Subject: Dancing speaker figure for our gift range

Hello,

We sell small gifts for desks and bedrooms. We want a rechargeable Bluetooth speaker in the shape of a standing figure with a cube head. It dances on its own two legs while music plays. Its two arms are posed by hand and stay where they are put. We will sell it as twelve animals that differ only in what is printed on the face and belly, 100,000 a year in all.

With its arms hanging it must fit a box insert of 75 x 45 x 105 mm (width, depth, height) and weigh no more than 110 g. We will advertise a 3 W loudspeaker, a built-in 3.7 V battery and three hours of music with dancing. It charges from a 5 V, 500 mA USB port through the Micro-B cable we already stock. It is used in dry rooms.

There should be two dances, at 90 and 120 double steps a minute. In a four-minute song it must not wander more than 20 cm, or it will fall off the shelf.

People will poke it. A 10 N finger push on a foot or a hand, or a hand leaning on the head with 100 N, must not break it. Neither must somebody holding its feet while it dances. The battery must not be reachable without a tool, but a repairer should be able to change it.

The shop price is about 40 euros, so the figure should leave the factory at 14 euros or less. Our partner moulds plastics and assembles small electronics. Its toolroom builds no unscrewing moulds, and the line assembles by hand with screwdrivers and small presses.

Could you send us a design we can tool from?

Kind regards,
Purchasing, gift range

**Design reasoning**

**Decisions**

1. **What the legs must carry.** At the 110 g limit the figure weighs 1.08 N. If all of it stands on the edge of one sole, 7 mm from the hip, the hip sees 7.6 mN m. Sideways friction adds 0.3 x 1.08 x 29 = 9.4 mN m. A 10 N push near the sole, 27.5 mm below the hip, gives 275 mN m. So a poke or a hand on the head (7) sizes the leg drive, and dancing sizes the motor.

2. **Sound in the head, drive in the torso.** A 3 W loudspeaker is 36 mm across and 17 deep. Behind the drive, which is 25.2 deep over its cranks, it would make 42.2, or 46 with two 2 mm walls. The limit is 45. Facing forward in the head, it would put holes in the printed face. It therefore faces backward in a head 50 x 45 x 40.5. A 1.3 mm bulkhead closes its chamber. Cell and board lie in front.

3. **A side step, so that it stays on the shelf.** Legs swinging fore and aft move a foot 29 x sin 14.4° = 7.2 mm. If a tenth of that is not cancelled at each double step, 480 of them in a song carry the figure 35 cm. Swinging sideways, the legs mirror each other, and one step takes back what the other gave. Each leg therefore hangs on a post that runs fore and aft, and swings from upright to 14.4° outward. The inner part of each sole is a rocker.

4. **One motor for both legs.** Two motors cost more, and nothing would keep them half a turn apart without sensors. One crankshaft carries two cranks of 1 mm throw on opposite flats. The front crank runs in a slotted yoke on the left leg, the rear one in a yoke on the right. The slots are tilted 7°, so they lie level in mid-swing.

5. **Gearing that fits between the hips.** A small can motor turns at 12,000 rpm unloaded. A single worm stage of about 62:1 at module 0.3 needs an 18.6 mm wheel, which would hang to 21.9 mm above the table, below the torso's hem at 23.9. I split the ratio: worm to 22 teeth, then 10 to 28, or 61.6:1. The fast dance needs 120 x 61.6 = 7,390 rpm.
   - Needed: 17 mN m at the hip over a 6.6 mm lever is 2.6 N, so 2.6 mN m at the crankshaft. With friction I allow 4.
   - Given: 0.4 mN m x 61.6 x 0.32 efficiency = 7.9 mN m.
   - The worm's lead angle is 4.8°, so the legs stay where they stop.

6. **A finger on the foot.** The 275 mN m becomes at most 275 / 6.6 = 42 N on the crank and 42 mN m in the shaft. The wheel's tooth then gets 42 x 10/28 / 3.3 = 4.5 N. The journal next to that crank takes about 52 N over 2 x 2.25 mm, or 11.6 MPa at rest. Acetal yields at about 60 MPa and carries that, so the gearbox halves are their own bearings and the cost of bushes is saved.

7. **A hand on the head.** The head sits on the torso, and two neck tongues are screwed to its bulkhead. With both feet down, each hip post takes 50 N over a 22.7 mm span: 50 x 22.7 / 8 = 142 N mm, or 16 MPa at its 4.5 mm root. A hand 15 mm off centre puts all 100 N on the edge of one sole: at least 32 MPa in that post, and 100 x 7 = 700 mN m at the hip. Belly and back are 2 mm thick where the sides are 1.3, and ribs and a collar spread each post's load.

8. **Arms that stay put.** A 5 mm peg is trapped between the torso halves, with an O-ring squeezed by a fifth. A 10 N push at the hand gives 235 N mm, or 19 MPa in the peg.

9. **A face without screws.** The flush face plate snaps in on four hooks with sloping barbs. A hand finds no grip, while a blade in the seam frees them unbroken. The grille's screws are driven from the front, inside the head, so none shows behind.

10. **Supply, controls and leads.** The 450 mAh cell charges at 0.23 A. One of 400 mAh would give 0.4 x 3.7 / 0.5 = 2.96 h, just short of three. The cell is 5.5 mm thick. Bulkhead and board are 8.2 mm apart, so with its 1 mm pad it has 1.7 mm left to swell; a tenth of its thickness would take 0.55. Port, two buttons and a lamp hole share a recessed strip in the head's right side. The radio reads the motor's current and switches it off after half a second above 0.25 A, for the case of held feet. Cell, loudspeaker and motor have different plugs. The motor's leads rise through the head's floor, and no lead crosses a moving joint.

**Making**

- *Head, panels, torso, arms, legs, buttons:* injection-moulded ABS, which pays at 100,000 a year and prints well. Most walls are drafted 1°, posts and ribs 0.6°, the sides of the leg openings 3°. The head needs slides for its underside and control strip, the legs for the hip, the face plate for its barbs.
- *Gearbox halves, compound gear, cranks:* moulded acetal. The wheel's teeth are straight, so it pulls from a plain mould.
- *Worm and output gear:* moulded PA6, to run against acetal. The worm's mould splits along its axis, so nothing unscrews.
- *Light guide:* clear PC from a polished mould.
- *Crankshaft:* cold-headed from wire, with its collar upset and the gear's seat knurled.
- *Microphone sleeve:* moulded silicone. *Gasket and cell pad:* die-cut foam.
- *Board:* two-layer FR4, with all parts on the face side.
- *Bought:* motor, loudspeaker, cell, microphone, Bluetooth module, switches, connectors, needle-roller axle, O-rings and twelve tapping screws.

**Assembly and service**

1. Press the worm on the motor, and the output gear on the crankshaft up to its collar.
2. Press the axle into the front gearbox half. Lay in gear, motor and crankshaft, grease, close and screw. Press on the cranks; each fits one way only.
3. Onto the torso front put the left leg, the gearbox, the right leg and the arms. Close with two screws.
4. Set the head on the tongues and screw it from behind. Fit the loudspeaker with its panel, and seal both lead holes with hot-melt.
5. From the front fit pad, cell, buttons and board. Plug in, test, and snap in the face.

For a new cell, lever off the face and undo two screws.

**Check against the brief**

- Size: met, 67 x 40.5 x 94.5 mm with the arms hanging, against 75 x 45 x 105.
- Mass: estimated at 92 g; to be weighed.
- 3 W loudspeaker: met as a rating. From 3.7 V into 4 ohm no more than 3.7² / 8 = 1.7 W is available before losses.
- Three hours: not shown, and the draw is still to be tested. At an expected 0.5 W the cell gives 0.45 x 3.7 / 0.5 = 3.3 h, but the dancing motor alone may take 0.11 x 3.7 = 0.41 W of that. Above 0.55 W a larger cell is needed.
- Charging: met, 0.23 A of 0.5 A through Micro-B.
- Two dances: to be tested; the torque reserve is about two. I expect rocking to begin near 150 rpm.
- Wandering: to be tested; I estimate up to 4 cm a minute, or 16 cm a song.
- Arms that stay put: to be tested. I estimate at least 5 mN m of friction; a 1.7 g arm held level needs about 0.017 N x 20 mm = 0.3.
- Push on a hand: to be tested, 19 MPa before the notch effect, which is still to be worked out for the peg's 0.35 mm radius at its flange and its sharp corner at the arm. That corner needs a radius too.
- Push on a foot: to be tested. The yoke has only 1 mm of wall round its slot. Its stress under 42 N, and that of the crank's flat and the spur teeth under 42 mN m, must be calculated before tooling.
- Held feet: to be tested with the finished firmware. There is no slip clutch.
- 100 N on the head: to be tested. The torso front is the weak spot. It should bear a centred hand, but has no sure reserve for one off centre or for a lasting weight. Posts, belly, yokes, cranks and gear teeth need a sum for both cases, and more thickness where they fall short.
- Battery behind a tool: to be tested; the hooks should hold about 50 N. The cell is taped and plugged, so a repairer can change it.
- Twelve animals: met, one white body for all.
- Dry rooms: met; nothing has to be sealed against water.
- 14 euros: not costed. One motor, moulded bearings and one body serve it; the ready-made Bluetooth module works against it. Quotes for parts and moulding have to settle this before tools are ordered.
- Hand assembly: met, the pieces are screwed, pressed, snapped or glued by hand, and only the board and the leads of motor and loudspeaker are soldered.

One trade-off remains. Slot, hip and journal have 0.15 + 0.15 + 0.1 = 0.4 mm of play in a 2 mm stroke, so the legs feel slightly loose. That is the price of plain moulded bearings.

design.py (build123d, millimetres) builds the pieces and their assembly, and ends with product, the parts list, where each made piece names the folder of its shop programs. Its other words: bodies: what moves as one, the first standing still; joins: how the copies of a body hold; joints: a tree, each at 0 in the pose drawn; holds_by: the pair that keeps a setting, or hand, or load; stops: copies that meet at the end of a range; loops: pins that close a linkage; couples: gears, screws, belts and cables; followers: pushed along until they touch; cables: drawn only; order: each copy with the way it comes from, and how far; show: about six seconds of the product at work; along: threaded on before the wire is fixed; in_place: wound, tied or threaded where it sits; limbs: a latch, tab or flap that bends as part of its piece; yearly: how many are made in a year; spec: the ratings, loads, sizes and flows of such a product; turn: leaves its place by turning; drives: what moves each axis. Part 1 of 2:

FILE: design.py
"""Cube-head dancing Bluetooth speaker. The face looks to -y; +x is the robot's left.

One motor turns a crankshaft that lies fore and aft. Its two cranks, half a turn apart, run in the yokes of the legs
and swing them sideways in turn about the two posts that the torso's screws go into. The arms are set by hand,
and an O-ring in each shoulder keeps them there.
"""
import math
from bisect import bisect
from functools import cache
from itertools import accumulate

from build123d import *


def sin(degrees):
    return math.sin(math.radians(degrees))


def cos(degrees):
    return math.cos(math.radians(degrees))


def tan(degrees):
    return math.tan(math.radians(degrees))


DRAFT, FINE_DRAFT = 1, 0.6  # walls; posts, bores and ribs
SHUT_OFF = 3  # edges of windows, where the mould's halves shut on each other
LEAD_IN = 0.3
SIDES = (1, -1)
UP, DOWN = (Align.CENTER, Align.CENTER, Align.MIN), (Align.CENTER, Align.CENTER, Align.MAX)

# Screws for plastics: pilot and clearance holes, and their bosses
BIG_PILOT, BIG_CLEAR, SMALL_PILOT, SMALL_CLEAR, BOSS_D = 1.6, 2.2, 1.35, 1.9, 4

# Head; its pieces have their origin in the middle of the head's underside
NECK_Z = 49.5
HEAD_W, HEAD_H, HEAD_D, HEAD_R = 50, 45, 40.5, 7
HEAD_WALL, RIM, PANEL_T, PANEL_GAP, PANEL_CHAMFER = 1.5, 1, 1.5, 0.1, 0.15
FACE_Y, BACK_Y = -HEAD_D / 2, HEAD_D / 2
HEAD_MID = HEAD_H / 2
LIP_T, LIP_H = 1.1, 2  # a lip behind each panel guides it into the shell
GATE_TAB_W, GATE_TAB_T, GATE_TAB_Z = 4, 1.2, 2.1  # each panel is fed through a tab behind it, so the gate's scar stands free inside the head; thickness and height of the face's tab
HOOK_X, HOOK_W, HOOK_T, HOOK_L, HOOK_Z = 12.8, 3, 1.2, 7.5, 1.75  # four hooks hold the face plate; length to the catch, and height of the lower two
HOOK_CATCH, HOOK_PLAY, HOOK_LAND, HOOK_LEAD, HOOK_RETURN = 0.5, 0.1, 0.4, 25, 60  # the barb's depth, and its slopes for going in and coming out
HOOK_Y = FACE_Y + PANEL_T + HOOK_L
LUG_W, LUG_H, WINDOW_W, WINDOW_L = 2.2, 0.7, 3.3, 2.5  # the upper hooks catch on lugs, the lower in windows that the torso covers
TONGUE_W, TONGUE_T, TONGUE_H = 20, 1.5, 7.5  # neck tongue of each torso half
NECK_SCREWS, NECK_BOSS_L = [(side * 6.5, 4.8) for side in SIDES], 5.4
BULKHEAD_REAR, BULKHEAD_T = -TONGUE_T, 1.3  # closes the loudspeaker's chamber; thinner than the walls, so that they don't sink over it
BULKHEAD_FRONT = BULKHEAD_REAR - BULKHEAD_T
BULKHEAD_R, CUP_R = 0.4, 0.5  # inside corners at the head's walls, and at the magnet's cup and its ribs
PLUG_HOLE = (4.6, 3.4)  # passes a small plug
LEADS_ASIDE, LEADS_SLOT = 1, (1.8, 0.8)  # where a pair of leads lies in that hole
MOTOR_WAY = (-13.3, -5.6)  # x, y where the motor's leads rise into the head
SPEAKER_WAY = (20, HEAD_MID + 7)  # x, z where the loudspeaker's leads pass the bulkhead

# Control strip in the head's right side
STRIP_Y, STRIP_L, STRIP_W, STRIP_X = FACE_Y + 7, 26.5, 5.6, -24.4
BUTTON_D, BUTTON_PITCH, BUTTON_L, BUTTON_PLAY = 4.3, 19.5, 2, 0.35
BUTTON_X, BUTTON_FLANGE_D, BUTTON_FLANGE_T = -23.3, 5.6, 0.95  # flange behind the wall
BAR_Y, BAR_W, BAR_ROOT, BAR_PAD, NIB_D, NIB_H = -2.35, 1.3, 1, 0.1, 1.2, 0.3  # both buttons are moulded on one springy bar that passes the port
BAR_HEEL, BACKING_T, BACKING_W = 0.15, 1, 3  # the bar's middle lies between the wall and a rib of the face plate
BUTTON_GAP, SWITCH_TRAVEL = 0.25, 0.2  # the gap is more than the board's float on its pilots and the switches' scatter together
BUTTON_TILT = math.degrees((BUTTON_GAP + SWITCH_TRAVEL) / (BUTTON_PITCH / 2 - BAR_ROOT))
PORT_L, PORT_W = 8, 3  # USB 2.0 Micro-B opening
LAMP_Z, PINHOLE_D = -5.7, 1
LAMP_X, GUIDE_W, GUIDE_H, GUIDE_X, GUIDE_LIFT = -15.7, 1.8, 1.3, -23.2, 0.8  # both lamps lie under a light guide that ends behind the pinhole
GUIDE_PEGS, GUIDE_PEG_D, GUIDE_TIGHT = [(x, LAMP_Z) for x in (-20.2, -17.9)], 1.1, 0.1
GUIDE_POST_D, GUIDE_PLAY = 1.4, 0.05  # a post of the face plate keeps the guide on the board

# Grille and loudspeaker
GRILLE_ROWS, GRILLE_PITCH, GRILLE_HOLE = (9, 11, 11, 11, 11, 11, 9), 3, 1.8
SPEAKER_Z = (HEAD_H - HEAD_D * tan(DRAFT)) / 2
SPEAKER_D, SPEAKER_H, SPEAKER_RIM_T, CONE_D, MAGNET_D, MAGNET_H = 36, 17, 1.2, 29.6, 21, 9
SPEAKER_TAGS = (13, 1.5, -6.5)  # radius, half pitch and depth of the solder tags
SEAT_D, SEAT_T, SEAT_H, LEDGE = 36.3, 1.15, 3.6, 1
GASKET_T, GASKET_W, GASKET_SQUEEZE = 1, 3, 0.3
CUP_T, CUP_H, CUP_PLAY = 1.1, 4, 0.4  # a cup on the bulkhead holds the magnet sideways
GRILLE_SCREWS = [(side * 13, SPEAKER_Z + level * 15.9) for side in SIDES for level in SIDES]  # driven from the front, down four wells
WELL_D, WELL_BORE, WELL_FLOOR, WELL_END, GRILLE_BOSS_D = 5.7, 3.8, 1.2, 11.5, 3.6
SPEAKER_Y = BACK_Y - PANEL_T - LEDGE - GASKET_T + GASKET_SQUEEZE

# Cell and board; places on the board are x and z from the middle of the head
CELL_L, CELL_W, CELL_T, CELL_GUARD, CELL_X = 37, 25, 5.5, 3, -1  # the cell has 1.7 left to swell behind the board
PAD_L, PAD_W, PAD_T, PAD_R = 26, 18, 1, 2
BOARD_T, BOARD_LEFT, BOARD_RIGHT, BOARD_H, BOARD_R = 1, -21.55, 19.9, 36, 2
BOARD_TAB_W, BOARD_TAB_X = 10, -23.1
USB_W, USB_L, USB_H, USB_NOSE = 7.5, 5, 2.5, 0.75
BOARD_TOP = STRIP_Y + USB_H / 2
BOARD_Y = BOARD_TOP + BOARD_T
BOARD_POST_X, BOARD_POST_Z = 17.4, 15.5
BOARD_SCREWS = [(-BOARD_POST_X, BOARD_POST_Z), (BOARD_POST_X, -BOARD_POST_Z)]
BOARD_PILOTS = [(-x, z) for x, z in BOARD_SCREWS]  # the first lies in a hole, the second in a slot
PILOT_D, PILOT_PLAY, PILOT_POST_D = 2, 0.1, 3.2
BOARD_SHIFT, BOARD_TILT = 1.8, 2  # the board goes in aside and tilted, slides its port into the wall, and drops on the first pilot
RADIO_X, RADIO_W, RADIO_L, RADIO_OVER = 3.2, 15, 32, 1.5  # Bluetooth module BM83; a tab carries its antenna up past the cell
SWITCH_W, SWITCH_L, SWITCH_H, SWITCH_REACH = 3.5, 2.9, 1.35, 2.1
SWITCHES = [(BUTTON_X + BUTTON_FLANGE_T + NIB_H + BUTTON_GAP + SWITCH_REACH, side * BUTTON_PITCH / 2) for side in SIDES]
MIC_AT, MIC_HOLE, MIC_D, MIC_H, MIC_GAP = (-12.3, -15.5), 0.8, 4, 1.5, 0.4  # the microphone lies close behind a pinhole low on the face
MIC_PITCH, MIC_PIN_D, MIC_PIN_L, MIC_PIN_HOLE = 1.4, 0.4, 6.5, 0.6
MIC_PINS = [(MIC_AT[0] + side * MIC_PITCH / 2, MIC_AT[1]) for side in SIDES]
SLEEVE_D, SLEEVE_BORE, SLEEVE_SQUEEZE = 5.4, 2.8, 0.3
SLEEVE_L = BOARD_TOP - FACE_Y - PANEL_T + SLEEVE_SQUEEZE
MIC_SEAT = SLEEVE_L - SLEEVE_SQUEEZE - MIC_GAP - MIC_H
SH_SOCKET, EZ_SOCKET = (4, 4.25, 2.9, 1), (5.4, 4.5, 1.55, 1.2)  # JST SH and Molex Pico-EZmate: width, length, height, pitch
SH3_SOCKET = (5, *SH_SOCKET[1:])  # JST SH with three pins, the middle one empty: the loudspeaker's plug doesn't fit the motor's socket
PLUG_OUT = 2
CELL_MOUTH, SPEAKER_MOUTH, MOTOR_MOUTH = (18.6, -9.2), (16.1, 6.2), (-8.1, -8.6)

# Torso; its pieces, the gearbox and the arms have the product's origin
HEM_Z, HEM_HALF, FLARE = 23.9, 18.6, 6
BELLY_Y, BELLY_Z, BELLY_R = 17.8, 31.5, 90
TORSO_R, HEM_R, COLLAR_R, TORSO_WALL = 7.5, 1.5, 0.8, 1.3
OPENING_IN, OPENING_OUT, OPENING_Y, OPENING_R, OPENING_BLEND = 1.8, 16.2, 12.4, 2.4, 0.5  # the leg openings are widest at the seam
HIP_X, HIP_Z = 8, 29
HIPS = [(side * HIP_X, HIP_Z) for side in SIDES]
HUB_D, HUB_Y, HUB_PLAY, END_PLAY = 6.6, 11.2, 0.15, 0.15
POST_D, POST_SEAT = 4.5, 1.2  # at the hub's front end; depth of its socket in the rear boss
RIB_T, BELLY_WALL = 1, 2  # belly and back are thicker than the sides, because they carry the hip posts
POST_RIB_R, POST_COLLAR_D, POST_COLLAR_Y = 3.6, 8.8, 12.8
RECESS_D, RECESS_Y = 4.5, 13.9
HIP_BOSS_D = HUB_D  # no wider than the hub, because the other leg's yoke comes down beside it
WIRE_NOTCH_W, WIRE_NOTCH_L, WIRE_NOTCH_R = 2.2, 5.8, 0.7
KEEPER_L, KEEPER_GAP = 4, 0.4  # a rib in each half keeps a crank from working off its shaft

# Arms: height, inner x, outer x, half thickness
ARM_ROWS = [(17.8, 26.6, 27.8, 0.6), (18.1, 25.2, 29.2, 1.9), (18.9, 23.6, 30.8, 3.5), (20.3, 22.1, 32.3, 4.9), (22, 21.1, 33.2, 5.8),
            (24, 20.7, 33.5, 6.1), (26, 21, 32.9, 5.7), (28.5, 21.2, 31.5, 4.8), (31, 19.9, 30.2, 4.3), (34, 18.1, 28.5, 4.2),
            (39.3, 14, 25, 4.2), (44.6, 8.5, 20.1, 4.2), (47.4, 4.8, 16.7, 4.2), (49, 2.5, 14.5, 4.2)]
GRIP = [(22.6, 16), (23.8, 19), (25.8, 20.6), (27.8, 22.3), (28.8, 24.4), (28.3, 26), (26.6, 26.5), (25.1, 25.5), (24.2, 23.4), (23.1, 21.5), (21.4, 20.3), (18.8, 19.6)]
GRIP_FLARE, GRIP_R, RECESS_R = 0.3, 0.7, 0.4
ARM_RECESS, ARM_RECESS_FLOOR = [(18.5, 37.8, 3), (21.6, 33.6, 10), (24.7, 28, 1.3), (27.6, 29.6, 1.3), (23.9, 35.8, 15), (18.6, 42.4, 0.7)], -2  # x, z, radius
SHOULDER_Z, ARM_GAP, ARM_SWING = 42.5, 0.1, 95
SHOULDER_X = HEM_HALF - (SHOULDER_Z - HEM_Z) * tan(FLARE)
PEG_D, PEG_FLANGE_D, PEG_FLANGE_T, PEG_FLANGE_RIM, PEG_ROOT_R = 5, 8.6, 2.2, 1.3, 0.35
RING_CORD, RING_SQUEEZE = 1, 0.2  # an O-ring on the peg brakes the arm in its seat

# Legs, about the hip's axis: height over the sole, front y, rear y, half width, fullness of the section
LEG_ROWS = [(-0.2, -14.3, 13.3, 5.9, 3.4), (0.4, -15.3, 14.3, 6.8, 3.4), (1.1, -15.6, 14.6, 7.1, 3.4), (2.2, -15.4, 14.2, 7, 3.4),
            (3.3, -14.8, 13.3, 6.6, 3.4), (4.3, -13.7, 12.2, 6, 3.5), (5.1, -12.2, 11.3, 5.5, 3.7), (5.6, -10.5, 10.8, 5.2, 4),
            (6.1, -9.3, 10.5, 5, 4.3), (7, -8.6, 9.9, 5, 4.5), (8.2, -8.8, 9.2, 5, 4.5), (9.5, -9.4, 8.4, 5, 4.5),
            (14.2, -11.8, 5.7, 5, 4.5), (15.7, -12.5, 4.9, 5, 4.5), (17, -12.8, 4.5, 5, 4.5), (18.3, -12.5, 5, 5, 4.5),
            (19.6, -12, 6.1, 5, 4.5), (23.5, -10.5, 9.3, 5, 4.5), (25, -10, 10, 4.8, 4.5), (27, -9.5, 10.2, 3.8, 4.5), (28.8, -9.2, 10.2, 2.7, 4.5)]
LEG_POCKETS = [[(-9.2, 17.8), (2.8, 17.8), (7.6, 24.8), (-6.7, 24.8)], [(-9.4, 16.4), (-5.2, 7.4), (-7.5, 2.2), (11.1, 2.2), (2.6, 16.4)]]
LEG_POCKET_FLOOR, SOLE_FLAT, SOLE_R = 3.2, 2.5, 10
POCKET_R, POCKET_FLOOR_R = 0.7, 0.65  # the pockets' corners, and round their floors
YOKE_Y, YOKE_T, YOKE_TOP, YOKE_END, YOKE_R, YOKE_LEAN, YOKE_RELIEF_D = 10.7, 3, 13.2, 8.5, 4.4, 143, 8.2  # the yoke clears the other hip with all play open
SLOT_NEAR, SLOT_FAR, SLOT_PLAY = 6.3, 9.6, 0.15  # centres of the slot's ends, along it from the hip; the crank runs from 6.6 to 9.3
SLOT_TILT = 7  # the slots lie level in mid-swing, so both legs keep step, the stance keeps its width and the feet hardly crawl

# Drive: worm 1 : 22, then spur gears 10 : 28
WORM_MODULE, SPUR_MODULE, PRESSURE_ANGLE, DEDENDUM = 0.3, 0.4, 20, 1.35
WHEEL_TEETH, PINION_TEETH, OUTPUT_TEETH = 22, 10, 28
SHIFT, PINION_ADDENDUM, OUTPUT_ADDENDUM = 0.42, 0.85, 1.05  # the pinion's root is clear of the gear's tips; contact ratio 1.4, and 1.1 with all play open
THINNING, WORM_THINNING = 0.04, 0.06  # what each tooth and the thread give to the backlash
RATIO = WHEEL_TEETH * OUTPUT_TEETH / PINION_TEETH
SLOW_RPM, FAST_RPM = 90, 120  # of the cranks; the figure would begin to rock on its feet at about 150
WORM_D, WORM_L, WORM_X = 3.6, 5, 4.9
LEAD = math.pi * WORM_MODULE
MOTOR_D, MOTOR_FLATS, MOTOR_L, MOTOR_BOSS_D, MOTOR_BOSS_H, MOTOR_SHAFT_D, MOTOR_TAB_Y, MOTOR_TAB_L = 12, 10, 15, 4, 0.8, 1, 4, 1
MOTOR_X, MOTOR_Y, MOTOR_Z, MOTOR_PLAY = 3.6, -1.3, 42.6, 0.05
CRANK_Z, THROW, CRANK_D, CRANK_T, CRANK_COLLAR, CRANK_FLOOR, CRANK_PILOT = 36.3, 1, 5.8, 4, 0.25, 0.9, 0.7
SHAFT_D, SHAFT_PLAY, FLAT_DEPTH, FLAT_L, TIGHT = 2, 0.1, 0.4, 2.6, 0.02  # flats and knurls carry the torque, so the hubs are only just tight
GEAR_SEAT_D, SHAFT_COLLAR_D, SHAFT_COLLAR_T = 2.4, 3.4, 0.6
AXLE_D, AXLE_L, AXLE_Y, AXLE_PLAY, AXLE_SLIP, AXLE_FLOOR = 1.5, 15.8, -7.35, 0.08, 0.04, 0.3  # a needle roller, whose close length keeps it clear of the rear seat's floor
WHEEL_Z = MOTOR_Z - (WORM_D + WORM_MODULE * WHEEL_TEETH) / 2
WHEEL_X = math.sqrt((SPUR_MODULE * (PINION_TEETH + OUTPUT_TEETH) / 2) ** 2 - (WHEEL_Z - CRANK_Z) ** 2)
WHEEL_T, OUTPUT_T, OUTPUT_Y, OUTPUT_WEB, OUTPUT_DISH_D, OUTPUT_HUB_D, OUTPUT_HUB_L = 2.4, 2.2, 5, 1, 7.4, 4.4, 1.4
TIP_CHAMFER = 0.25  # the output gear's teeth clear the rounded corner of the gearbox's floor with all play open
PINION_T, PINION_END, COMPOUND_HUB_D, COMPOUND_NOSE_D, COMPOUND_NOSE = 2.7, 7.25, 5.4, 3.8, 0.6
SMALL_LEAD_IN = 0.2

# Gearbox, split on the motor's axis
BOX_Y, BOX_WALL, BOX_LEFT, BOX_RIGHT, BOX_BOTTOM, BOX_TOP = 8.45, 1.05, -12.5, 12.4, 36.4, 47.6
GEAR_ROOM_R, WHEEL_ROOM_R, AXLE_BOSS_H, JOURNAL_L, CRADLE_RIBS = 6.15, 3.85, 0.55, 2.25, (-9.7, -7.2)
BOX_FLOOR_R, BOX_CORNER_R, MOTOR_WINDOW_W = 0.5, 0.7, 8  # inside corners round the floor and between the walls; outside they are one wall more
BOX_SCREWS, EAR_T, EAR_BOSS_L = [(side * 13.3, 34) for side in SIDES], 1.6, 5.5
BOX_DOWELS, DOWEL_D, DOWEL_L, DOWEL_LUG_D = [(0, 28.6), (-9.3, 35.8)], 1.2, 1.5, 3.2
BOX_PEGS, BOX_PEG_D, BOX_PEG_L, BOX_SOCKET_L = [(side * 8.3, 44.9) for side in SIDES], 2, 2.2, 6.3
BOX_SLOT = 0.6  # the second peg's socket is so much longer than wide; the pegs' distance scatters by 0.15 each way
CRANK_Y = BOX_Y + END_PLAY
SHAFT_L = 2 * (CRANK_Y + CRANK_T - CRANK_FLOOR)

THROW_X, THROW_Z = THROW * sin(SLOT_TILT), THROW * cos(SLOT_TILT)
SLOT_H = (CRANK_Z - HIP_Z) * cos(SLOT_TILT) - HIP_X * sin(SLOT_TILT) + THROW
LOW_CRANK = (CRANK_Z - THROW_Z - HIP_Z, HIP_X - THROW_X)
SPLAY = math.degrees(math.asin(SLOT_H / math.hypot(*LOW_CRANK)) - math.atan2(*LOW_CRANK)) + SLOT_TILT


# ---------------------------------------------------------------- features
def across(y):
    """The sketch plane at y, with x and z as its axes; a positive extrusion runs forward."""
    return Plane.XZ.offset(-y)


def pins(places, d, y0, y1, draft=0):
    """Round pins along y at the places (x, z): d across at y0, narrowing by the draft on the way to y1."""
    length = abs(y1 - y0)
    planes = [Plane((x, y0, z), z_dir=(0, y1 - y0, 0)) for x, z in places]
    if draft:
        return [Solid.make_cone(d / 2, d / 2 - length * tan(draft), length, plane) for plane in planes]
    return [Solid.make_cylinder(d / 2, length, plane) for plane in planes]


def mouths(places, d, y, way, size=LEAD_IN):
    """Lead-in cones for holes of diameter d that open at y and run the given way."""
    return pins(places, d + 2 * size, y, y + way * 1.5 * size, 45)


def pegs(places, d, y0, y1, draft=0):
    """Pins with a lead-in at their tips."""
    return [pin.chamfer(LEAD_IN, None, [pin.edges().filter_by(GeomType.CIRCLE).sort_by(Axis.Y)[-1 if y1 > y0 else 0]]) for pin in pins(places, d, y0, y1, draft)]


def block(x0, x1, z0, z1, y0, y1, draft=FINE_DRAFT, radius=0):
    """A rib or pocket along y: the rectangle given at y0, narrowing by the draft on the way to y1."""
    with BuildPart() as part:
        for y, less in ((y0, 0), (y1, abs(y1 - y0) * tan(draft))):
            with BuildSketch(across(y)) as outline:
                with Locations(((x0 + x1) / 2, (z0 + z1) / 2)):
                    Rectangle(abs(x1 - x0) - 2 * less, abs(z1 - z0) - 2 * less)
                if radius:
                    fillet(outline.vertices(), radius - less)
        loft(ruled=True)
    return part.part


def slot(at, d, long, y0, y1, draft):
    """A pin along y that is drawn out in x by the length given."""
    with BuildPart() as part:
        with BuildSketch(across(y0)):
            with Locations(at):
                SlotCenterToCenter(long, d)
        extrude(amount=y0 - y1, taper=draft)
    return part.part


def edges_at(part, y):
    """The edges that lie in the plane at y."""
    return ShapeList(e for e in part.edges() if all(abs((e @ t).Y - y) < 0.001 for t in (0, 0.5, 1)))


def even(rows, count):
    """Rows at even steps, on smooth curves that pass through the given ones and never overshoot them."""
    steps = [math.dist(a[:4], b[:4]) for a, b in zip(rows, rows[1:])]
    rates = [[(v - u) / h for u, v in zip(a, b)] for a, b, h in zip(rows, rows[1:], steps)]
    slopes = [rates[0], *([2 * p * q / (p + q) if p * q > 0 else 0 for p, q in zip(a, b)] for a, b in zip(rates, rates[1:])), rates[-1]]
    out = []
    for i in range(count):
        s, k = i * sum(steps) / (count - 1), 0
        while k < len(steps) - 1 and s > steps[k]:
            s, k = s - steps[k], k + 1
        t, h = s / steps[k], steps[k]
        out.append([(1 + 2 * t) * (1 - t) ** 2 * a + t * (1 - t) ** 2 * h * p + t * t * (3 - 2 * t) * b + t * t * (t - 1) * h * q
                    for a, b, p, q in zip(rows[k], rows[k + 1], slopes[k], slopes[k + 1])])
    return out


# ---------------------------------------------------------------- head
def head_outline(y, inset=0, at=None):
    """The head's outline at y, less the inset, drawn there or at another y. Top and sides taper to the back; the underside is level."""
    less = (y - FACE_Y) * tan(DRAFT)
    with BuildSketch(across(y if at is None else at)) as outline:
        with Locations((0, (HEAD_H - less) / 2)):
            RectangleRounded(HEAD_W - 2 * less - 2 * inset, HEAD_H - less - 2 * inset, HEAD_R - inset)
    return outline.sketch


def head_room(inset=HEAD_WALL, to=BULKHEAD_FRONT):
    """The room for the cell and the board, in front of the bulkhead."""
    with BuildPart() as room:
        loft([head_outline(FACE_Y, inset), head_outline(FACE_Y, inset + (to - FACE_Y) * tan(DRAFT), to)], ruled=True)
    return room.part


def on_board(places):
    return [(x, HEAD_MID + z) for x, z in places]


def neck_holes():
    """The slot for the torso's tongues and the hole for the motor's plug, in the head's floor."""
    with BuildPart() as holes:
        with BuildSketch():
            with Locations((0, END_PLAY / 2)):
                Rectangle(TONGUE_W + 2 * END_PLAY, 2 * TONGUE_T + END_PLAY)
            with Locations(MOTOR_WAY):
                RectangleRounded(*PLUG_HOLE, 0.8)
        extrude(amount=HEAD_WALL + BULKHEAD_R + 0.4)
    return holes.part


def control_strip():
    """The recessed strip, with holes for two buttons, the port and the lamps."""
    floor = Plane((STRIP_X, STRIP_Y, HEAD_MID), x_dir=(0, 0, 1), z_dir=(1, 0, 0))
    with BuildPart() as strip:
        with BuildSketch(floor):
            SlotOverall(STRIP_L, STRIP_W)
        extrude(amount=-HEAD_WALL)
        with BuildSketch(floor):
            with GridLocations(BUTTON_PITCH, 0, 2, 1):
                Circle((BUTTON_D + BUTTON_PLAY) / 2)
            RectangleRounded(PORT_L, PORT_W, 0.8)
            with Locations((LAMP_Z, 0)):
                Circle(PINHOLE_D / 2)
        extrude(amount=HEAD_WALL)
    return strip.part


def at_hooks(corners, width=HOOK_W, mirrored=True):
    """A profile of (y, z) at both hooks over the floor, and mirrored at both under the roof's lugs."""
    with BuildPart() as part:
        for side in SIDES:
            with BuildSketch(Plane.YZ.offset(side * HOOK_X)):
                Polygon(*corners, align=None)
            extrude(amount=width / 2, both=True)
        if mirrored:
            mirror(about=Plane.XY.offset(HEAD_MID - LUG_H / 2))
    return part.part


def hook_lugs():
    """Two low ribs under the roof, each with a gentle slope toward the face."""
    roof, crest, front = HEAD_H - RIM, HEAD_H - LUG_H - HOOK_Z + HOOK_PLAY, HOOK_Y - HOOK_LAND
    rear = crest - (BULKHEAD_FRONT - front) * tan(FINE_DRAFT)
    return at_hooks([(front - (roof - crest) / tan(HOOK_LEAD), roof), (front, crest), (BULKHEAD_FRONT, rear), (BULKHEAD_FRONT, roof)], LUG_W, False)


def hook_windows():
    """The windows in the floor, and straight over them the notches in the lugs."""
    front = HOOK_Y + HOOK_PLAY / tan(HOOK_RETURN)
    rear, roof = front + WINDOW_L, HEAD_H - HEAD_WALL - (front + WINDOW_L - FACE_Y) * tan(DRAFT)
    return at_hooks([(front, 0), (rear, 0), (rear, roof), (front, roof + WINDOW_L * tan(DRAFT))], WINDOW_W, False)


@cache
def make_head_shell():
    with BuildPart() as shell:
        loft([head_outline(FACE_Y), head_outline(BACK_Y)], ruled=True)
        add(head_room(), mode=Mode.SUBTRACT)
        chamber_end = HEAD_WALL + (BACK_Y - BULKHEAD_REAR) * tan(FINE_DRAFT)
        loft([head_outline(BACK_Y, HEAD_WALL), head_outline(BACK_Y, chamber_end, BULKHEAD_REAR)], ruled=True, mode=Mode.SUBTRACT)
        fillet(edges_at(shell, BULKHEAD_FRONT) + edges_at(shell, BULKHEAD_REAR), BULKHEAD_R)
        for y, way in ((FACE_Y, 1), (BACK_Y, -1)):  # rebates for the two panels
            loft([head_outline(y, RIM), head_outline(y, RIM + PANEL_T * tan(DRAFT), y + way * PANEL_T)], ruled=True, mode=Mode.SUBTRACT)

        add(hook_lugs())
        add(hook_windows(), mode=Mode.SUBTRACT)

        # posts for the board: two take its screws, two end in its pilots
        screws, pilots = on_board(BOARD_SCREWS), on_board(BOARD_PILOTS)
        add(pins(screws, BOSS_D, BULKHEAD_FRONT, BOARD_Y, FINE_DRAFT))
        add(pins(screws, SMALL_PILOT + 0.05, BOARD_Y, BULKHEAD_FRONT - 1, FINE_DRAFT) + mouths(screws, SMALL_PILOT + 0.05, BOARD_Y, 1), mode=Mode.SUBTRACT)
        add(pins(pilots, PILOT_POST_D, BULKHEAD_FRONT, BOARD_Y, FINE_DRAFT) + pegs(pilots, PILOT_D, BOARD_Y, BOARD_TOP))

        # wells for the grille panel's screws
        add(pins(GRILLE_SCREWS, WELL_D, BULKHEAD_REAR, WELL_END, FINE_DRAFT))
        add(pins(GRILLE_SCREWS, WELL_BORE, BULKHEAD_FRONT, WELL_END - WELL_FLOOR, FINE_DRAFT) + mouths(GRILLE_SCREWS, WELL_BORE, BULKHEAD_FRONT, 1), mode=Mode.SUBTRACT)
        add(pins(GRILLE_SCREWS, SMALL_CLEAR, WELL_END - WELL_FLOOR, WELL_END), mode=Mode.SUBTRACT)

        # the neck: a slot for the torso's tongues, and bosses for the screws that clamp them to the bulkhead
        boss_end = BULKHEAD_FRONT - NECK_BOSS_L
        add(pins(NECK_SCREWS, BOSS_D, BULKHEAD_FRONT, boss_end, FINE_DRAFT))
        for x, z in NECK_SCREWS:
            add(block(x - RIB_T / 2, x + RIB_T / 2, 1, z, BULKHEAD_FRONT, boss_end))
        add(pins(NECK_SCREWS, BIG_PILOT, BULKHEAD_REAR, boss_end + 0.9, FINE_DRAFT) + mouths(NECK_SCREWS, BIG_PILOT, BULKHEAD_REAR, -1), mode=Mode.SUBTRACT)
        add(neck_holes(), mode=Mode.SUBTRACT)

        # the loudspeaker's magnet stands in a cup, on crossed ribs that set its gasket's squeeze
        centre, bore, magnet = [(0, SPEAKER_Z)], MAGNET_D + CUP_PLAY, SPEAKER_Y - SPEAKER_H
        add(pins(centre, bore + 2 * CUP_T + 0.2, BULKHEAD_REAR, magnet + CUP_H, FINE_DRAFT))
        add(pins(centre, bore, magnet + CUP_H, BULKHEAD_REAR, FINE_DRAFT) + mouths(centre, bore, magnet + CUP_H, -1), mode=Mode.SUBTRACT)
        for wide, high in ((bore + CUP_T, RIB_T), (RIB_T, bore + CUP_T)):
            add(block(-wide / 2, wide / 2, SPEAKER_Z - high / 2, SPEAKER_Z + high / 2, BULKHEAD_REAR, magnet))
        fillet([e for e in edges_at(shell, BULKHEAD_REAR) if math.hypot((e @ 0).X, (e @ 0).Z - SPEAKER_Z) < bore / 2 + 2 * CUP_T], CUP_R)

        with BuildSketch(across(BULKHEAD_REAR)):
            with Locations(SPEAKER_WAY):
                RectangleRounded(*PLUG_HOLE, 0.8, rotation=90)
        extrude(amount=BULKHEAD_T, mode=Mode.SUBTRACT)
        add(control_strip(), mode=Mode.SUBTRACT)
    return shell.part


def panel(y, way):
    """A panel that lies flush in the head's end at y, with a lip that runs the given way."""
    back = y + way * PANEL_T
    with BuildPart() as part:
        edge = RIM + PANEL_GAP
        loft([head_outline(y, edge + PANEL_CHAMFER), head_outline(y, edge, y + way * PANEL_CHAMFER), head_outline(y, edge + PANEL_T * tan(DRAFT), back)], ruled=True)
        outside = HEAD_WALL + PANEL_GAP
        loft([head_outline(y, outside, back), head_outline(y, outside + 0.1, back + way * LIP_H)], ruled=True)
        loft([head_outline(y, outside + LIP_T + 0.1, back), head_outline(y, outside + LIP_T + 0.05, back + way * LIP_H)], ruled=True, mode=Mode.SUBTRACT)
    return part.part


@cache
def make_face_plate():
    """The animal's face is printed on it. It lies flush and gives a hand no grip. The hooks go in with 10 N and hold about 50 N;
    their barbs slope, so a blade in the seam levers them out one by one without breaking them."""
    back, barb = FACE_Y + PANEL_T, HOOK_Z - HOOK_PLAY - HOOK_CATCH
    crest = HOOK_Y + (HOOK_PLAY + HOOK_CATCH) / tan(HOOK_RETURN)
    tip = crest + HOOK_LAND + (HOOK_PLAY + HOOK_CATCH) / tan(HOOK_LEAD)
    heel = BUTTON_X + BUTTON_FLANGE_T + BAR_HEEL
    with BuildPart() as plate:
        add(panel(FACE_Y, 1))
        add(at_hooks([(back, 0), (back + LIP_H, 0), (back + LIP_H, HEAD_R), (back, HEAD_R)], HOOK_W + 2 * LIP_T), mode=Mode.SUBTRACT)  # the lip makes way for the hooks
        add(at_hooks([(back, HOOK_Z), (HOOK_Y, HOOK_Z), (crest, barb), (crest + HOOK_LAND, barb), (tip, HOOK_Z),
                      (tip, HOOK_Z + HOOK_T - (tip - back) * tan(DRAFT)), (back, HOOK_Z + HOOK_T)]))

        # the tab that carries the gate; the lip makes way for it too
        add(block(-GATE_TAB_W / 2 - LIP_T, GATE_TAB_W / 2 + LIP_T, 0, HEAD_R, back, back + LIP_H, 0), mode=Mode.SUBTRACT)
        add(block(-GATE_TAB_W / 2, GATE_TAB_W / 2, GATE_TAB_Z, GATE_TAB_Z + GATE_TAB_T, back, tip))

        # the rib that backs the button bar; its ramp pushes the bar up to the wall
        ramp, lean = STRIP_Y + BAR_Y, (STRIP_Y + BAR_Y - back) * tan(FINE_DRAFT)
        with BuildSketch(Plane.XY.offset(HEAD_MID)):
            Polygon((heel - lean, back), (heel + BACKING_T + lean, back), (heel + BACKING_T, ramp + BAR_W / 2), (heel + LEAD_IN, ramp + BAR_W / 2), (heel, ramp), align=None)
        extrude(amount=BACKING_W / 2, both=True)
        add(pins(on_board(GUIDE_PEGS[1:]), GUIDE_POST_D, back, BOARD_TOP - GUIDE_LIFT - GUIDE_H - GUIDE_PLAY, FINE_DRAFT))
        add(pins(on_board([MIC_AT]), MIC_HOLE, FACE_Y, back), mode=Mode.SUBTRACT)
    return plate.part


@cache
def make_grille_panel():
    back, centre = BACK_Y - PANEL_T, [(0, SPEAKER_Z)]
    with BuildPart() as plate:
        add(panel(BACK_Y, -1))
        add(block(-8, 8, 0, HEAD_H, back, back - LIP_H, 0), mode=Mode.SUBTRACT)  # the lip makes way for the seat
        add(pins(centre, SEAT_D + 2 * SEAT_T, back, back - SEAT_H, DRAFT))
        add(pins(centre, SEAT_D + 2 * SEAT_T, back, WELL_END, DRAFT)[0] & block(-GATE_TAB_W / 2, GATE_TAB_W / 2, 0, SPEAKER_Z, back, WELL_END))  # the seat's wall runs on as the gate's tab
        add(pins(GRILLE_SCREWS, GRILLE_BOSS_D, back, WELL_END, FINE_DRAFT))
        add(pins(GRILLE_SCREWS, SMALL_PILOT + 0.05, WELL_END, back, FINE_DRAFT) + mouths(GRILLE_SCREWS, SMALL_PILOT + 0.05, WELL_END, 1), mode=Mode.SUBTRACT)
        add(pins(centre, SEAT_D, back - LEDGE, WELL_END, -FINE_DRAFT), mode=Mode.SUBTRACT)
        add(pins(centre, SEAT_D - 2 * LEDGE, back, back - LEDGE, -DRAFT), mode=Mode.SUBTRACT)
        with BuildSketch(across(BACK_Y)):
            for row, count in enumerate(GRILLE_ROWS):
                with Locations((0, SPEAKER_Z + (row - len(GRILLE_ROWS) // 2) * GRILLE_PITCH)):
                    with GridLocations(GRILLE_PITCH, 0, count, 1):
                        Circle(GRILLE_HOLE / 2)
        extrude(amount=PANEL_T, mode=Mode.SUBTRACT)
    return plate.part


@cache
def make_button_bar():
    """The bar's front lies on z = 0; the caps point to +z, the nibs behind them meet the switches, and its middle has a pad for the wall and a heel for the face plate's rib."""
    with BuildPart() as bar:
        with BuildSketch():
            with GridLocations(BUTTON_PITCH, 0, 2, 1):
                Circle(BUTTON_D / 2)
        extrude(amount=BUTTON_L, taper=DRAFT)
        fillet(bar.edges().group_by(Axis.Z)[-1], 0.4)
        with BuildSketch():
            with GridLocations(BUTTON_PITCH, 0, 2, 1):
                Circle(BUTTON_FLANGE_D / 2)
            with Locations((0, BAR_Y)):
                SlotCenterToCenter(BUTTON_PITCH, BAR_W)
        extrude(amount=-BUTTON_FLANGE_T)
        with BuildSketch(Plane.XY.offset(-BUTTON_FLANGE_T)):
            with Locations((0, BOARD_TOP - SWITCH_H / 2 - STRIP_Y)):
                with GridLocations(BUTTON_PITCH, 0, 2, 1):
                    Circle(NIB_D / 2)
        extrude(amount=-NIB_H)
        with Locations((0, BAR_Y)):
            Box(2 * BAR_ROOT - 0.1, BAR_W, BAR_PAD, align=UP)
            Box(2 * BAR_ROOT - 0.1, BAR_W, BUTTON_FLANGE_T + BAR_HEEL, align=DOWN)
    return bar.part


@cache
def make_speaker_gasket():
    with BuildPart() as gasket:
        with BuildSketch():
            Circle(SPEAKER_D / 2)
            Circle(SPEAKER_D / 2 - GASKET_W, mode=Mode.SUBTRACT)
        extrude(amount=GASKET_T)
    return gasket.part


@cache
def make_cell_pad():
    with BuildPart() as pad:
        with BuildSketch():
            RectangleRounded(PAD_L, PAD_W, PAD_R)
        extrude(amount=PAD_T)
    return pad.part


@cache
def make_microphone_sleeve():
    """It stands on the board at z = 0 and holds the capsule up on a shoulder; its other end seals round the face's pinhole."""
    grip = MIC_D / 2 - 0.05
    with BuildPart() as sleeve:
        with BuildSketch(Plane.XZ):
            Polygon((SLEEVE_BORE / 2, 0), (SLEEVE_D / 2, 0), (SLEEVE_D / 2, SLEEVE_L), (grip + SMALL_LEAD_IN, SLEEVE_L), (grip, SLEEVE_L - SMALL_LEAD_IN),
                    (grip, MIC_SEAT), (SLEEVE_BORE / 2, MIC_SEAT), align=None)
        revolve(axis=Axis.Z)
    return sleeve.part


@cache
def make_light_guide():
    """It stands on the board at z = 0. Its slanted end mirrors the light of both lamps along it to the pinhole."""
    low, high, top = BOARD_TOP - STRIP_Y - GUIDE_H / 2, BOARD_TOP - STRIP_Y + GUIDE_H / 2, GUIDE_LIFT + GUIDE_H
    near, far = (LAMP_X - side * (GUIDE_H - SMALL_LEAD_IN) / 2 for side in SIDES)
    with BuildPart() as guide:
        with BuildSketch(across(LAMP_Z)):
            Polygon((GUIDE_X, low), (near - 1, low), (near - 0.5, GUIDE_LIFT), (far, GUIDE_LIFT), (far, GUIDE_LIFT + SMALL_LEAD_IN), (near, top), (GUIDE_X, high), align=None)
        extrude(amount=GUIDE_W / 2, both=True)
        with Locations(*GUIDE_PEGS):
            Cylinder(GUIDE_PEG_D / 2 + SMALL_LEAD_IN, low, align=UP)
            Cylinder(GUIDE_PEG_D / 2, BOARD_T, align=DOWN)
        chamfer(guide.edges().group_by(Axis.Z)[0], SMALL_LEAD_IN)
    return guide.part


@cache
def make_board():
    (hole_x, hole_z), (slot_x, slot_z) = BOARD_PILOTS
    with BuildPart() as board:
        with BuildSketch() as outline:
            with Locations(((BOARD_LEFT + BOARD_RIGHT) / 2, 0)):
                RectangleRounded(BOARD_RIGHT - BOARD_LEFT, BOARD_H, BOARD_R)
            with Locations((BOARD_TAB_X, 0)):  # a tab carries the port up to the wall
                Rectangle(4, BOARD_TAB_W, align=(Align.MIN, Align.CENTER))
            with Locations((RADIO_X, BOARD_H / 2)):
                Rectangle(RADIO_W + 0.6, 2 * RADIO_OVER)
            fillet([v for v in outline.vertices() if abs(v.X - BOARD_LEFT) < 0.01 and abs(v.Y) < BOARD_TAB_W], 0.6)
            fillet([v for v in outline.vertices() if abs(v.Y - BOARD_H / 2) < 0.01 and abs(v.X - RADIO_X) < RADIO_W / 2 + 1], 0.6)
            with Locations(*BOARD_SCREWS):
                Circle(SMALL_CLEAR / 2, mode=Mode.SUBTRACT)
            with Locations((hole_x, hole_z)):
                Circle((PILOT_D + PILOT_PLAY) / 2, mode=Mode.SUBTRACT)
            with Locations((slot_x - BOARD_SHIFT / 2, slot_z)):
                SlotCenterToCenter(BOARD_SHIFT + 2 * PILOT_PLAY, PILOT_D + PILOT_PLAY, mode=Mode.SUBTRACT)
            with Locations(*GUIDE_PEGS):
                Circle((GUIDE_PEG_D - GUIDE_TIGHT) / 2, mode=Mode.SUBTRACT)
            with Locations(*MIC_PINS):
                Circle(MIC_PIN_HOLE / 2, mode=Mode.SUBTRACT)
        extrude(amount=BOARD_T)
    return board.part


# ---------------------------------------------------------------- torso
def torso_outline(inset):
    """The torso's outline at the seam, less the inset."""
    bottom, top = HEM_Z + inset, NECK_Z - inset
    low, high = (HEM_HALF - inset - (z - HEM_Z) * tan(FLARE) for z in (bottom, top))
    with BuildSketch(across(0)) as outline:
        Polygon((-low, bottom), (low, bottom), (high, top), (-high, top), align=None)
    return outline.sketch


def torso_body(inset=0):
    """The front half of the flared torso, solid, less the inset all round and more at the belly."""
    bottom, top = HEM_Z + inset, NECK_Z - inset
    with BuildPart() as body:
        extrude(torso_outline(inset), amount=BELLY_Y + 2, taper=DRAFT)
        with Locations(Location((0, BELLY_R - BELLY_Y, BELLY_Z), (0, 90, 0))):
            Cylinder(BELLY_R - inset * BELLY_WALL / TORSO_WALL, 4 * HEM_HALF, mode=Mode.INTERSECT)
        fillet([e for e in body.edges() if e.center().Y < -5 and e.bounding_box().size.Z > 15], TORSO_R - inset)
        fillet([e for e in body.edges() if e.center().Y < -1 and e.bounding_box().max.Z < bottom + 1], max(HEM_R - inset, 0.4))
        fillet([e for e in body.edges() if e.center().Y < -1 and e.bounding_box().min.Z > top - 1], max(COLLAR_R - inset, 0.4))
    return body.part


def shoulder(side):
    """The plane of the torso's side at a shoulder; its normal is the arm's axis."""
    return Plane((side * SHOULDER_X, 0, SHOULDER_Z), x_dir=(0, 1, 0), z_dir=(side * cos(FLARE), 0, sin(FLARE)))


def torso_notches(more=0):
    """The two leg openings, or ones that much larger, and the two shoulder seats; each half of the torso has half of them."""
    with BuildPart() as notches:
        with BuildSketch(Plane.XY.offset(HEM_Z - 1)) as openings:
            lean = OPENING_Y * tan(SHUT_OFF)
            Polygon((OPENING_IN + lean, -OPENING_Y), (OPENING_OUT - lean, -OPENING_Y), (OPENING_OUT + lean, OPENING_Y), (OPENING_IN - lean, OPENING_Y), align=None)
            fillet(openings.vertices(), OPENING_R)
            if more:
                offset(amount=more)
            mirror(about=Plane.YZ)
        extrude(amount=TORSO_WALL + 1.7)
        for side in SIDES:
            with Locations(shoulder(side)):
                Cylinder(PEG_D / 2 + RING_CORD - RING_SQUEEZE, 4 * TORSO_WALL)
    return notches.part


def wire_notch():
    """The motor's leads leave the torso here; its end is round, because the head bears beside it."""
    x = MOTOR_WAY[0]
    notch = block(x - WIRE_NOTCH_W / 2, x + WIRE_NOTCH_W / 2, NECK_Z - 2, NECK_Z + 1, 0, -WIRE_NOTCH_L, SHUT_OFF)
    return notch.fillet(WIRE_NOTCH_R, edges_at(notch, -WIRE_NOTCH_L).filter_by(Axis.Z))


@cache
def torso_half():
    """What both halves share, lying to the front: shell, leg openings, shoulder seats, neck tongue and the gearbox's sockets."""
    with BuildPart() as half:
        add(torso_body())
        add(torso_body(TORSO_WALL), mode=Mode.SUBTRACT)
        add(torso_notches(), mode=Mode.SUBTRACT)
        underside = half.faces().sort_by_distance((0, -OPENING_Y, HEM_Z))[0]
        fillet([e for e in underside.edges() if -OPENING_Y - 0.1 < e.center().Y < -1 and abs(e.center().X) < OPENING_OUT], OPENING_BLEND)

        with BuildSketch(across(0)) as tongue:
            with Locations((0, NECK_Z - TORSO_WALL / 2)):
                Rectangle(TONGUE_W, TONGUE_H + TORSO_WALL / 2, align=(Align.CENTER, Align.MIN))
            fillet(tongue.vertices().group_by(Axis.Y)[-1], 2)
            with Locations(*[(x, NECK_Z + z) for x, z in NECK_SCREWS]):
                Circle(BIG_CLEAR / 2, mode=Mode.SUBTRACT)
        extrude(amount=TONGUE_T)
        chamfer(half.edges().filter_by(Axis.X).group_by(Axis.Z)[-1].sort_by(Axis.Y)[0], LEAD_IN)

        # the gearbox's pegs wedge in tapered sockets, so it has no play in the torso: a round one places it, and a slot keeps it from turning
        seat, (hole, long_hole) = -BOX_Y - 0.05, BOX_PEGS
        keeper = block(-RIB_T / 2, RIB_T / 2, CRANK_Z - KEEPER_L / 2, CRANK_Z + KEEPER_L / 2, -CRANK_Y - CRANK_T - KEEPER_GAP, -BELLY_Y, -FINE_DRAFT)
        add(inside_torso([*pins([hole], BOX_PEG_D + 2, seat, -BELLY_Y, -FINE_DRAFT), slot(long_hole, BOX_PEG_D + 2, BOX_SLOT, seat, -BELLY_Y, -FINE_DRAFT), keeper]))
        add(pins([hole], BOX_PEG_D, seat, seat - BOX_SOCKET_L, FINE_DRAFT) + mouths([hole], BOX_PEG_D, seat, -1), mode=Mode.SUBTRACT)
        add(slot(long_hole, BOX_PEG_D, BOX_SLOT, seat, seat - BOX_SOCKET_L, FINE_DRAFT), mode=Mode.SUBTRACT)
        add(slot(long_hole, BOX_PEG_D + 2 * LEAD_IN, BOX_SLOT, seat, seat - 1.5 * LEAD_IN, 45), mode=Mode.SUBTRACT)
    return half.part


def inside_torso(features):
    """Bosses and ribs, ended in the middle of the torso's wall."""
    with BuildPart() as part:
        add(features)
        add(torso_body(TORSO_WALL / 2), mode=Mode.INTERSECT)
    return part.part


def post_d(y):
    return POST_D - 2 * (y + HUB_Y) * tan(FINE_DRAFT)


@cache
def make_torso_front():
    """The belly's oval is printed on it."""
    thrust, tip = -HUB_Y - END_PLAY, HUB_Y + END_PLAY + POST_SEAT
    with BuildPart() as front:
        add(torso_half())
        roots = pins(HIPS, post_d(thrust), thrust, -BELLY_Y, -FINE_DRAFT)
        for x, z in HIPS:  # crossed ribs are the hub's front shoulder, and tie each post to a low collar that spreads its load
            collar, moat = (pins([(x, z)], d, -POST_COLLAR_Y, -BELLY_Y, draft)[0] for d, draft in ((POST_COLLAR_D, -FINE_DRAFT), (POST_COLLAR_D - 2 * RIB_T, FINE_DRAFT)))
            roots.append(collar - moat)
            roots.append(block(x - RIB_T / 2, x + RIB_T / 2, HEM_Z + 1, z + POST_RIB_R, thrust, -BELLY_Y, -FINE_DRAFT))
            roots.append(block(x - POST_RIB_R, x + POST_RIB_R, z - RIB_T / 2, z + RIB_T / 2, thrust, -BELLY_Y, -FINE_DRAFT))
        add(inside_torso(roots))
        add(pegs(HIPS, post_d(thrust), thrust, tip, FINE_DRAFT))
        add(pins(HIPS, BIG_PILOT + 0.05, tip, tip - 8, FINE_DRAFT), mode=Mode.SUBTRACT)
        add(wire_notch(), mode=Mode.SUBTRACT)
    return front.part


@cache
def make_torso_rear():
    thrust = -HUB_Y - END_PLAY
    socket_d = post_d(HUB_Y) + 0.15
    with BuildPart() as rear:
        add(torso_half())
        bosses = pins(HIPS, HIP_BOSS_D, thrust, -BELLY_Y, -FINE_DRAFT)
        bosses += [block(x - 2.6, x + 2.6, HEM_Z + 1, z, thrust, -BELLY_Y, -FINE_DRAFT) for x, z in HIPS]
        add(inside_torso(bosses))
        add(pins(HIPS, socket_d, thrust, thrust - POST_SEAT) + mouths(HIPS, socket_d, thrust, -1), mode=Mode.SUBTRACT)
        add(pins(HIPS, BIG_CLEAR, thrust, -BELLY_Y) + pins(HIPS, RECESS_D, -RECESS_Y, -BELLY_Y - 1, -DRAFT), mode=Mode.SUBTRACT)
        mirror(about=Plane.XZ, mode=Mode.REPLACE)
    return rear.part

# ---------------------------------------------------------------- arms and legs
def grip_outline(y):
    """The opening of the hand at y; it widens to both faces."""
    line = Edge.make_spline([Vector(x, y, z) for x, z in GRIP])
    wider = GRIP_FLARE * (y / 6) ** 2
    points = [line.position_at(k / 20) + line.tangent_at(k / 20).cross(Vector(0, -wider, 0)) for k in range(21)]
    return Wire([Edge.make_spline(points, parameters=list(range(21))), Edge.make_line(points[-1], points[0])])


def arm_recess(more=0):
    """The long recess that cores a left arm out from behind, or a body that much larger."""
    with BuildPart() as recess:
        with BuildSketch(across(ARM_RECESS_FLOOR - more)) as outline:
            Polygon(*[(x, z) for x, z, radius in ARM_RECESS], align=None)
            for x, z, radius in ARM_RECESS:
                fillet(outline.vertices().sort_by_distance((x, z, 0))[0], radius)
            if more:
                offset(amount=more)
        extrude(amount=-9, taper=-DRAFT)
    return recess.part


@cache
def make_left_arm():
    sections = [Wire([Edge.make_ellipse((outer - inner) / 2 + 0.01, half, Plane(((inner + outer) / 2, 0, z), x_dir=(-1, 0, 0), z_dir=(0, 0, 1)))])
                for z, inner, outer, half in even(ARM_ROWS, 30)]
    with BuildPart() as arm:
        add(Solid.make_loft(sections))
        add(Solid.make_loft([grip_outline(y) for y in (-7, 0, 7)]), mode=Mode.SUBTRACT)
        fillet([e for e in arm.edges() if 18.5 < e.bounding_box().max.Z < 28 and e.length > 8 and e.bounding_box().size.X > 3], GRIP_R)

        # the flat that lies against the torso, drafted from the parting line
        with BuildSketch(Plane(shoulder(1).origin, x_dir=shoulder(1).z_dir, z_dir=(-sin(FLARE), 0, cos(FLARE)))):
            Polygon((ARM_GAP, 0), (ARM_GAP + 8 * tan(DRAFT), 8), (-16, 8), (-16, -8), (ARM_GAP + 8 * tan(DRAFT), -8), align=None)
        extrude(amount=12, both=True, mode=Mode.SUBTRACT)

        add(arm_recess(), mode=Mode.SUBTRACT)
        fillet([e for e in arm.edges(Select.LAST) if e.bounding_box().min.Y > 3], RECESS_R)

        # the peg and its flange, with a rounded root
        peg, flange, inside = PEG_D / 2, PEG_FLANGE_D / 2, -TORSO_WALL - ARM_GAP
        with BuildSketch(Plane(shoulder(1).origin, x_dir=shoulder(1).z_dir, z_dir=shoulder(1).y_dir)) as profile:
            Polygon((1, 0), (1, peg), (inside, peg), (inside, flange), (inside - PEG_FLANGE_RIM, flange),
                    (inside - PEG_FLANGE_T, peg + PEG_ROOT_R), (inside - PEG_FLANGE_T, 0), align=None)
            fillet(profile.vertices().sort_by_distance((inside, peg, 0))[0], PEG_ROOT_R)
        revolve(axis=Axis(shoulder(1).origin, shoulder(1).z_dir))
    return arm.part


@cache
def make_right_arm():
    with BuildPart() as arm:
        add(make_left_arm())
        mirror(about=Plane.YZ, mode=Mode.REPLACE)
    return arm.part


def leg_section(height, front, rear, half, power):
    """A level section of the leg: a full oval whose two halves lean in from the parting at x = 0."""
    y, long, lean = (front + rear) / 2, (rear - front) / 2, half * tan(2)
    turns = [k * 180 / 400 for k in range(401)]
    rise = [sin(t) ** (2 / power) if 0 < t < 180 else 0 for t in turns]
    edges = []
    for side in SIDES:
        fine = [Vector(side * half * r, y + (long - lean * r) * math.copysign(abs(cos(t)) ** (2 / power), cos(t)), height - HIP_Z) for t, r in zip(turns, rise)]
        run = [0, *accumulate((b - a).length for a, b in zip(fine, fine[1:]))]
        spots = [(bisect(run, s := run[-1] * k / 16) - 1, s) for k in range(1, 16)]
        points = [fine[0], *(fine[i] + (fine[i + 1] - fine[i]) * ((s - run[i]) / (run[i + 1] - run[i])) for i, s in spots), fine[-1]]
        ends = [Vector(way * side * half, -lean, 0).normalized() * (run[-1] / 16) for way in SIDES]
        edges.append(Edge.make_spline(points, ends, parameters=list(range(17)), scale=False))
    return Wire(edges)


def leg_pockets(more=0):
    """The pockets that core a left leg out above and below the knee, or bodies that much larger."""
    with BuildPart() as pockets:
        for corners in LEG_POCKETS:
            with BuildSketch(Plane.YZ.offset(LEG_POCKET_FLOOR + more)) as outline:
                Polygon(*[(y, height - HIP_Z) for y, height in corners], align=None)
                fillet(outline.vertices(), POCKET_R)
                if more:
                    offset(amount=more)
            extrude(amount=-12, taper=-FINE_DRAFT)
        fillet(pockets.edges().group_by(Axis.X)[-1], POCKET_FLOOR_R + more)
    return pockets.part


@cache
def leg_body():
    """A left leg without its yoke: bent knee, long foot with a rocker on the inner half of its sole, pockets from the inner side."""
    with BuildPart() as leg:
        add(Solid.make_loft([leg_section(*row) for row in even(LEG_ROWS, 44)]))
        sole, wide = -HIP_Z, 9
        with BuildSketch(Plane.XZ):
            with BuildLine():
                rocker = (-SOLE_FLAT - SOLE_R * sin(35), sole + SOLE_R * (1 - cos(35)) + wide * tan(FINE_DRAFT))
                Polyline(rocker, (rocker[0], sole - 1), (wide, sole - 1), (wide, sole + wide * tan(FINE_DRAFT)), (0, sole), (-SOLE_FLAT, sole + SOLE_FLAT * tan(FINE_DRAFT)))
                TangentArc((-SOLE_FLAT, sole + SOLE_FLAT * tan(FINE_DRAFT)), rocker, tangent=(-1, tan(FINE_DRAFT)))
            make_face()
        extrude(amount=20, both=True, mode=Mode.SUBTRACT)
        add(leg_pockets(), mode=Mode.SUBTRACT)
        add(pins([(0, 0)], HUB_D, -HUB_Y, HUB_Y))
    return leg.part


def yoke_slot(way):
    """The slot of a left leg's yoke, in front (-1) or behind (1); it widens to the outer face."""
    with BuildPart() as slot:
        with BuildSketch(across(way * (YOKE_Y - YOKE_T / 2))):
            with Locations(Rot(0, 0, -SLOT_TILT) * Pos(-(SLOT_NEAR + SLOT_FAR) / 2, SLOT_H)):
                SlotCenterToCenter(SLOT_FAR - SLOT_NEAR, CRANK_D + SLOT_PLAY)
        extrude(amount=-way * (YOKE_T + 2), taper=-FINE_DRAFT)
    return slot.part


def yoke_relief(way, more=0):
    """The yoke makes way here for the torso's boss at the hub's end."""
    return pins([(0, 0)], YOKE_RELIEF_D + 2 * more, way * HUB_Y, way * (HUB_Y + 2), -10)[0]


def yoke(way):
    """The closed lever that reaches inward from the hub; a crank runs in its slot."""
    top, end = YOKE_TOP, YOKE_END
    reach, y = end + YOKE_R, way * YOKE_Y
    with BuildPart() as part:
        with BuildSketch(across(y)):
            with BuildLine():
                nose = [(-end - YOKE_R * sin(a), top - YOKE_R + YOKE_R * cos(a)) for a in (DRAFT, 90, YOKE_LEAN)]
                ThreePointArc(*nose)
                Polyline(nose[2], (-2, -2), (2.2, 1), (1.8, top - 2), (0, top + end * tan(DRAFT)), nose[0])
            make_face()
        extrude(amount=YOKE_T, both=True)
        with BuildSketch():
            half, lean = YOKE_T / 2, (reach + 1) * tan(FINE_DRAFT)
            Polygon((0, y - half), (reach + 1, y - half + lean), (reach + 1, y + half - lean), (0, y + half), align=None)
            mirror(about=Plane.YZ)
        extrude(amount=top + 1, both=True, mode=Mode.INTERSECT)
        add([yoke_slot(way), yoke_relief(way)], mode=Mode.SUBTRACT)
    return part.part


def hip_bore():
    """It tapers as the post does."""
    front, rear = post_d(-HUB_Y) + HUB_PLAY, post_d(HUB_Y) + HUB_PLAY
    return pins([(0, 0)], front, -HUB_Y, HUB_Y, FINE_DRAFT) + mouths([(0, 0)], front, -HUB_Y, 1)


@cache
def make_left_leg():
    with BuildPart() as leg:
        add(leg_body())
        add(yoke(-1))
        add(hip_bore(), mode=Mode.SUBTRACT)
    return leg.part


@cache
def make_right_leg():
    with BuildPart() as leg:
        add(leg_body())
        add(yoke(1))
        add(hip_bore(), mode=Mode.SUBTRACT)
        mirror(about=Plane.YZ, mode=Mode.REPLACE)
    return leg.part


# ---------------------------------------------------------------- drive
def gear_outline(module, teeth, shift=0, addendum=1):
    """Involute teeth with round roots, the first on +x; under the base circle their flanks are radial."""
    pitch = module * teeth / 2
    base, root, tip = pitch * cos(PRESSURE_ANGLE), pitch - (DEDENDUM - shift) * module, pitch + (addendum + shift) * module
    thick = module * (math.pi / 2 + 2 * shift * tan(PRESSURE_ANGLE)) - THINNING

    def involute(r):
        pressure = math.acos(min(base / r, 1))
        return math.tan(pressure) - pressure

    def flank(r, centre, side):
        angle = centre + side * (thick / 2 / pitch + involute(pitch) - involute(r))
        return r * math.cos(angle), r * math.sin(angle)

    foot = root + 0.25 * module
    start = max(base, foot)
    with BuildSketch() as outline:
        with BuildLine():
            for k in range(teeth):
                centre, gap, following = (2 * math.pi * n / teeth for n in (k, k + 0.5, k + 1))
                for side in SIDES:
                    Spline(*[flank(start + (tip - start) * (n / 4) ** 1.5, centre, side) for n in range(5)])
                    if foot < start:
                        Line(flank(foot, centre, side), flank(start, centre, side))
                Line(flank(tip, centre, -1), flank(tip, centre, 1))
                ThreePointArc(flank(foot, centre, 1), (root * math.cos(gap), root * math.sin(gap)), flank(foot, following, -1))
        make_face()
    return outline.sketch


@cache
def make_worm():
    """One start, right-handed; the groove's middle passes +x at z = 0."""
    tip, root, pitch = WORM_D / 2 + WORM_MODULE, WORM_D / 2 - 1.25 * WORM_MODULE, WORM_D / 2
    narrow, wide = ((LEAD / 2 + WORM_THINNING) / 2 + (r - pitch) * tan(PRESSURE_ANGLE) for r in (root, tip + 0.05))
    with BuildPart() as groove:
        with BuildSketch(Plane.XZ):
            Polygon((root, -narrow), (tip + 0.05, -wide), (tip + 0.05, wide), (root, narrow), align=None)
        with BuildLine():
            Helix(LEAD, LEAD, pitch)
        sweep(is_frenet=True)
    with BuildPart() as worm:
        Cylinder(tip, WORM_L, rotation=(0, 0, 90), align=(Align.CENTER, Align.CENTER, Align.MIN))
        for turn in range(-1, int(WORM_L / LEAD) + 2):
            with Locations((0, 0, turn * LEAD)):
                add(groove.part, mode=Mode.SUBTRACT)
        Cylinder((MOTOR_SHAFT_D - TIGHT) / 2, 3 * WORM_L, mode=Mode.SUBTRACT)
        Cone(MOTOR_SHAFT_D / 2 + 0.2, 0.2, MOTOR_SHAFT_D / 2, align=(Align.CENTER, Align.CENTER, Align.MIN), mode=Mode.SUBTRACT)
    return worm.part


@cache
def make_compound_gear():
    """The worm's wheel, centred on z = 0, and its pinion on one sleeve."""
    # The wheel's teeth are straight, so that it pulls from a plain mould; the worm bears 0.4 from their middle
    end = PINION_END - MOTOR_Y
    with BuildPart() as gear:
        extrude(gear_outline(WORM_MODULE, WHEEL_TEETH), amount=WHEEL_T / 2, both=True)
        with BuildSketch(Plane.XY.offset(WHEEL_T / 2)):
            Circle(COMPOUND_HUB_D / 2)
        extrude(amount=end - PINION_T - WHEEL_T / 2, taper=DRAFT)
        extrude(Pos(0, 0, end) * gear_outline(SPUR_MODULE, PINION_TEETH, SHIFT, PINION_ADDENDUM), amount=-PINION_T)
        with BuildSketch():
            Circle(COMPOUND_NOSE_D / 2)
        extrude(amount=-WHEEL_T / 2 - COMPOUND_NOSE)
        Cylinder((AXLE_D + AXLE_PLAY) / 2, 3 * end, mode=Mode.SUBTRACT)
        chamfer(gear.faces().sort_by(Axis.Z)[0].inner_wires()[0].edges(), LEAD_IN)
    return gear.part
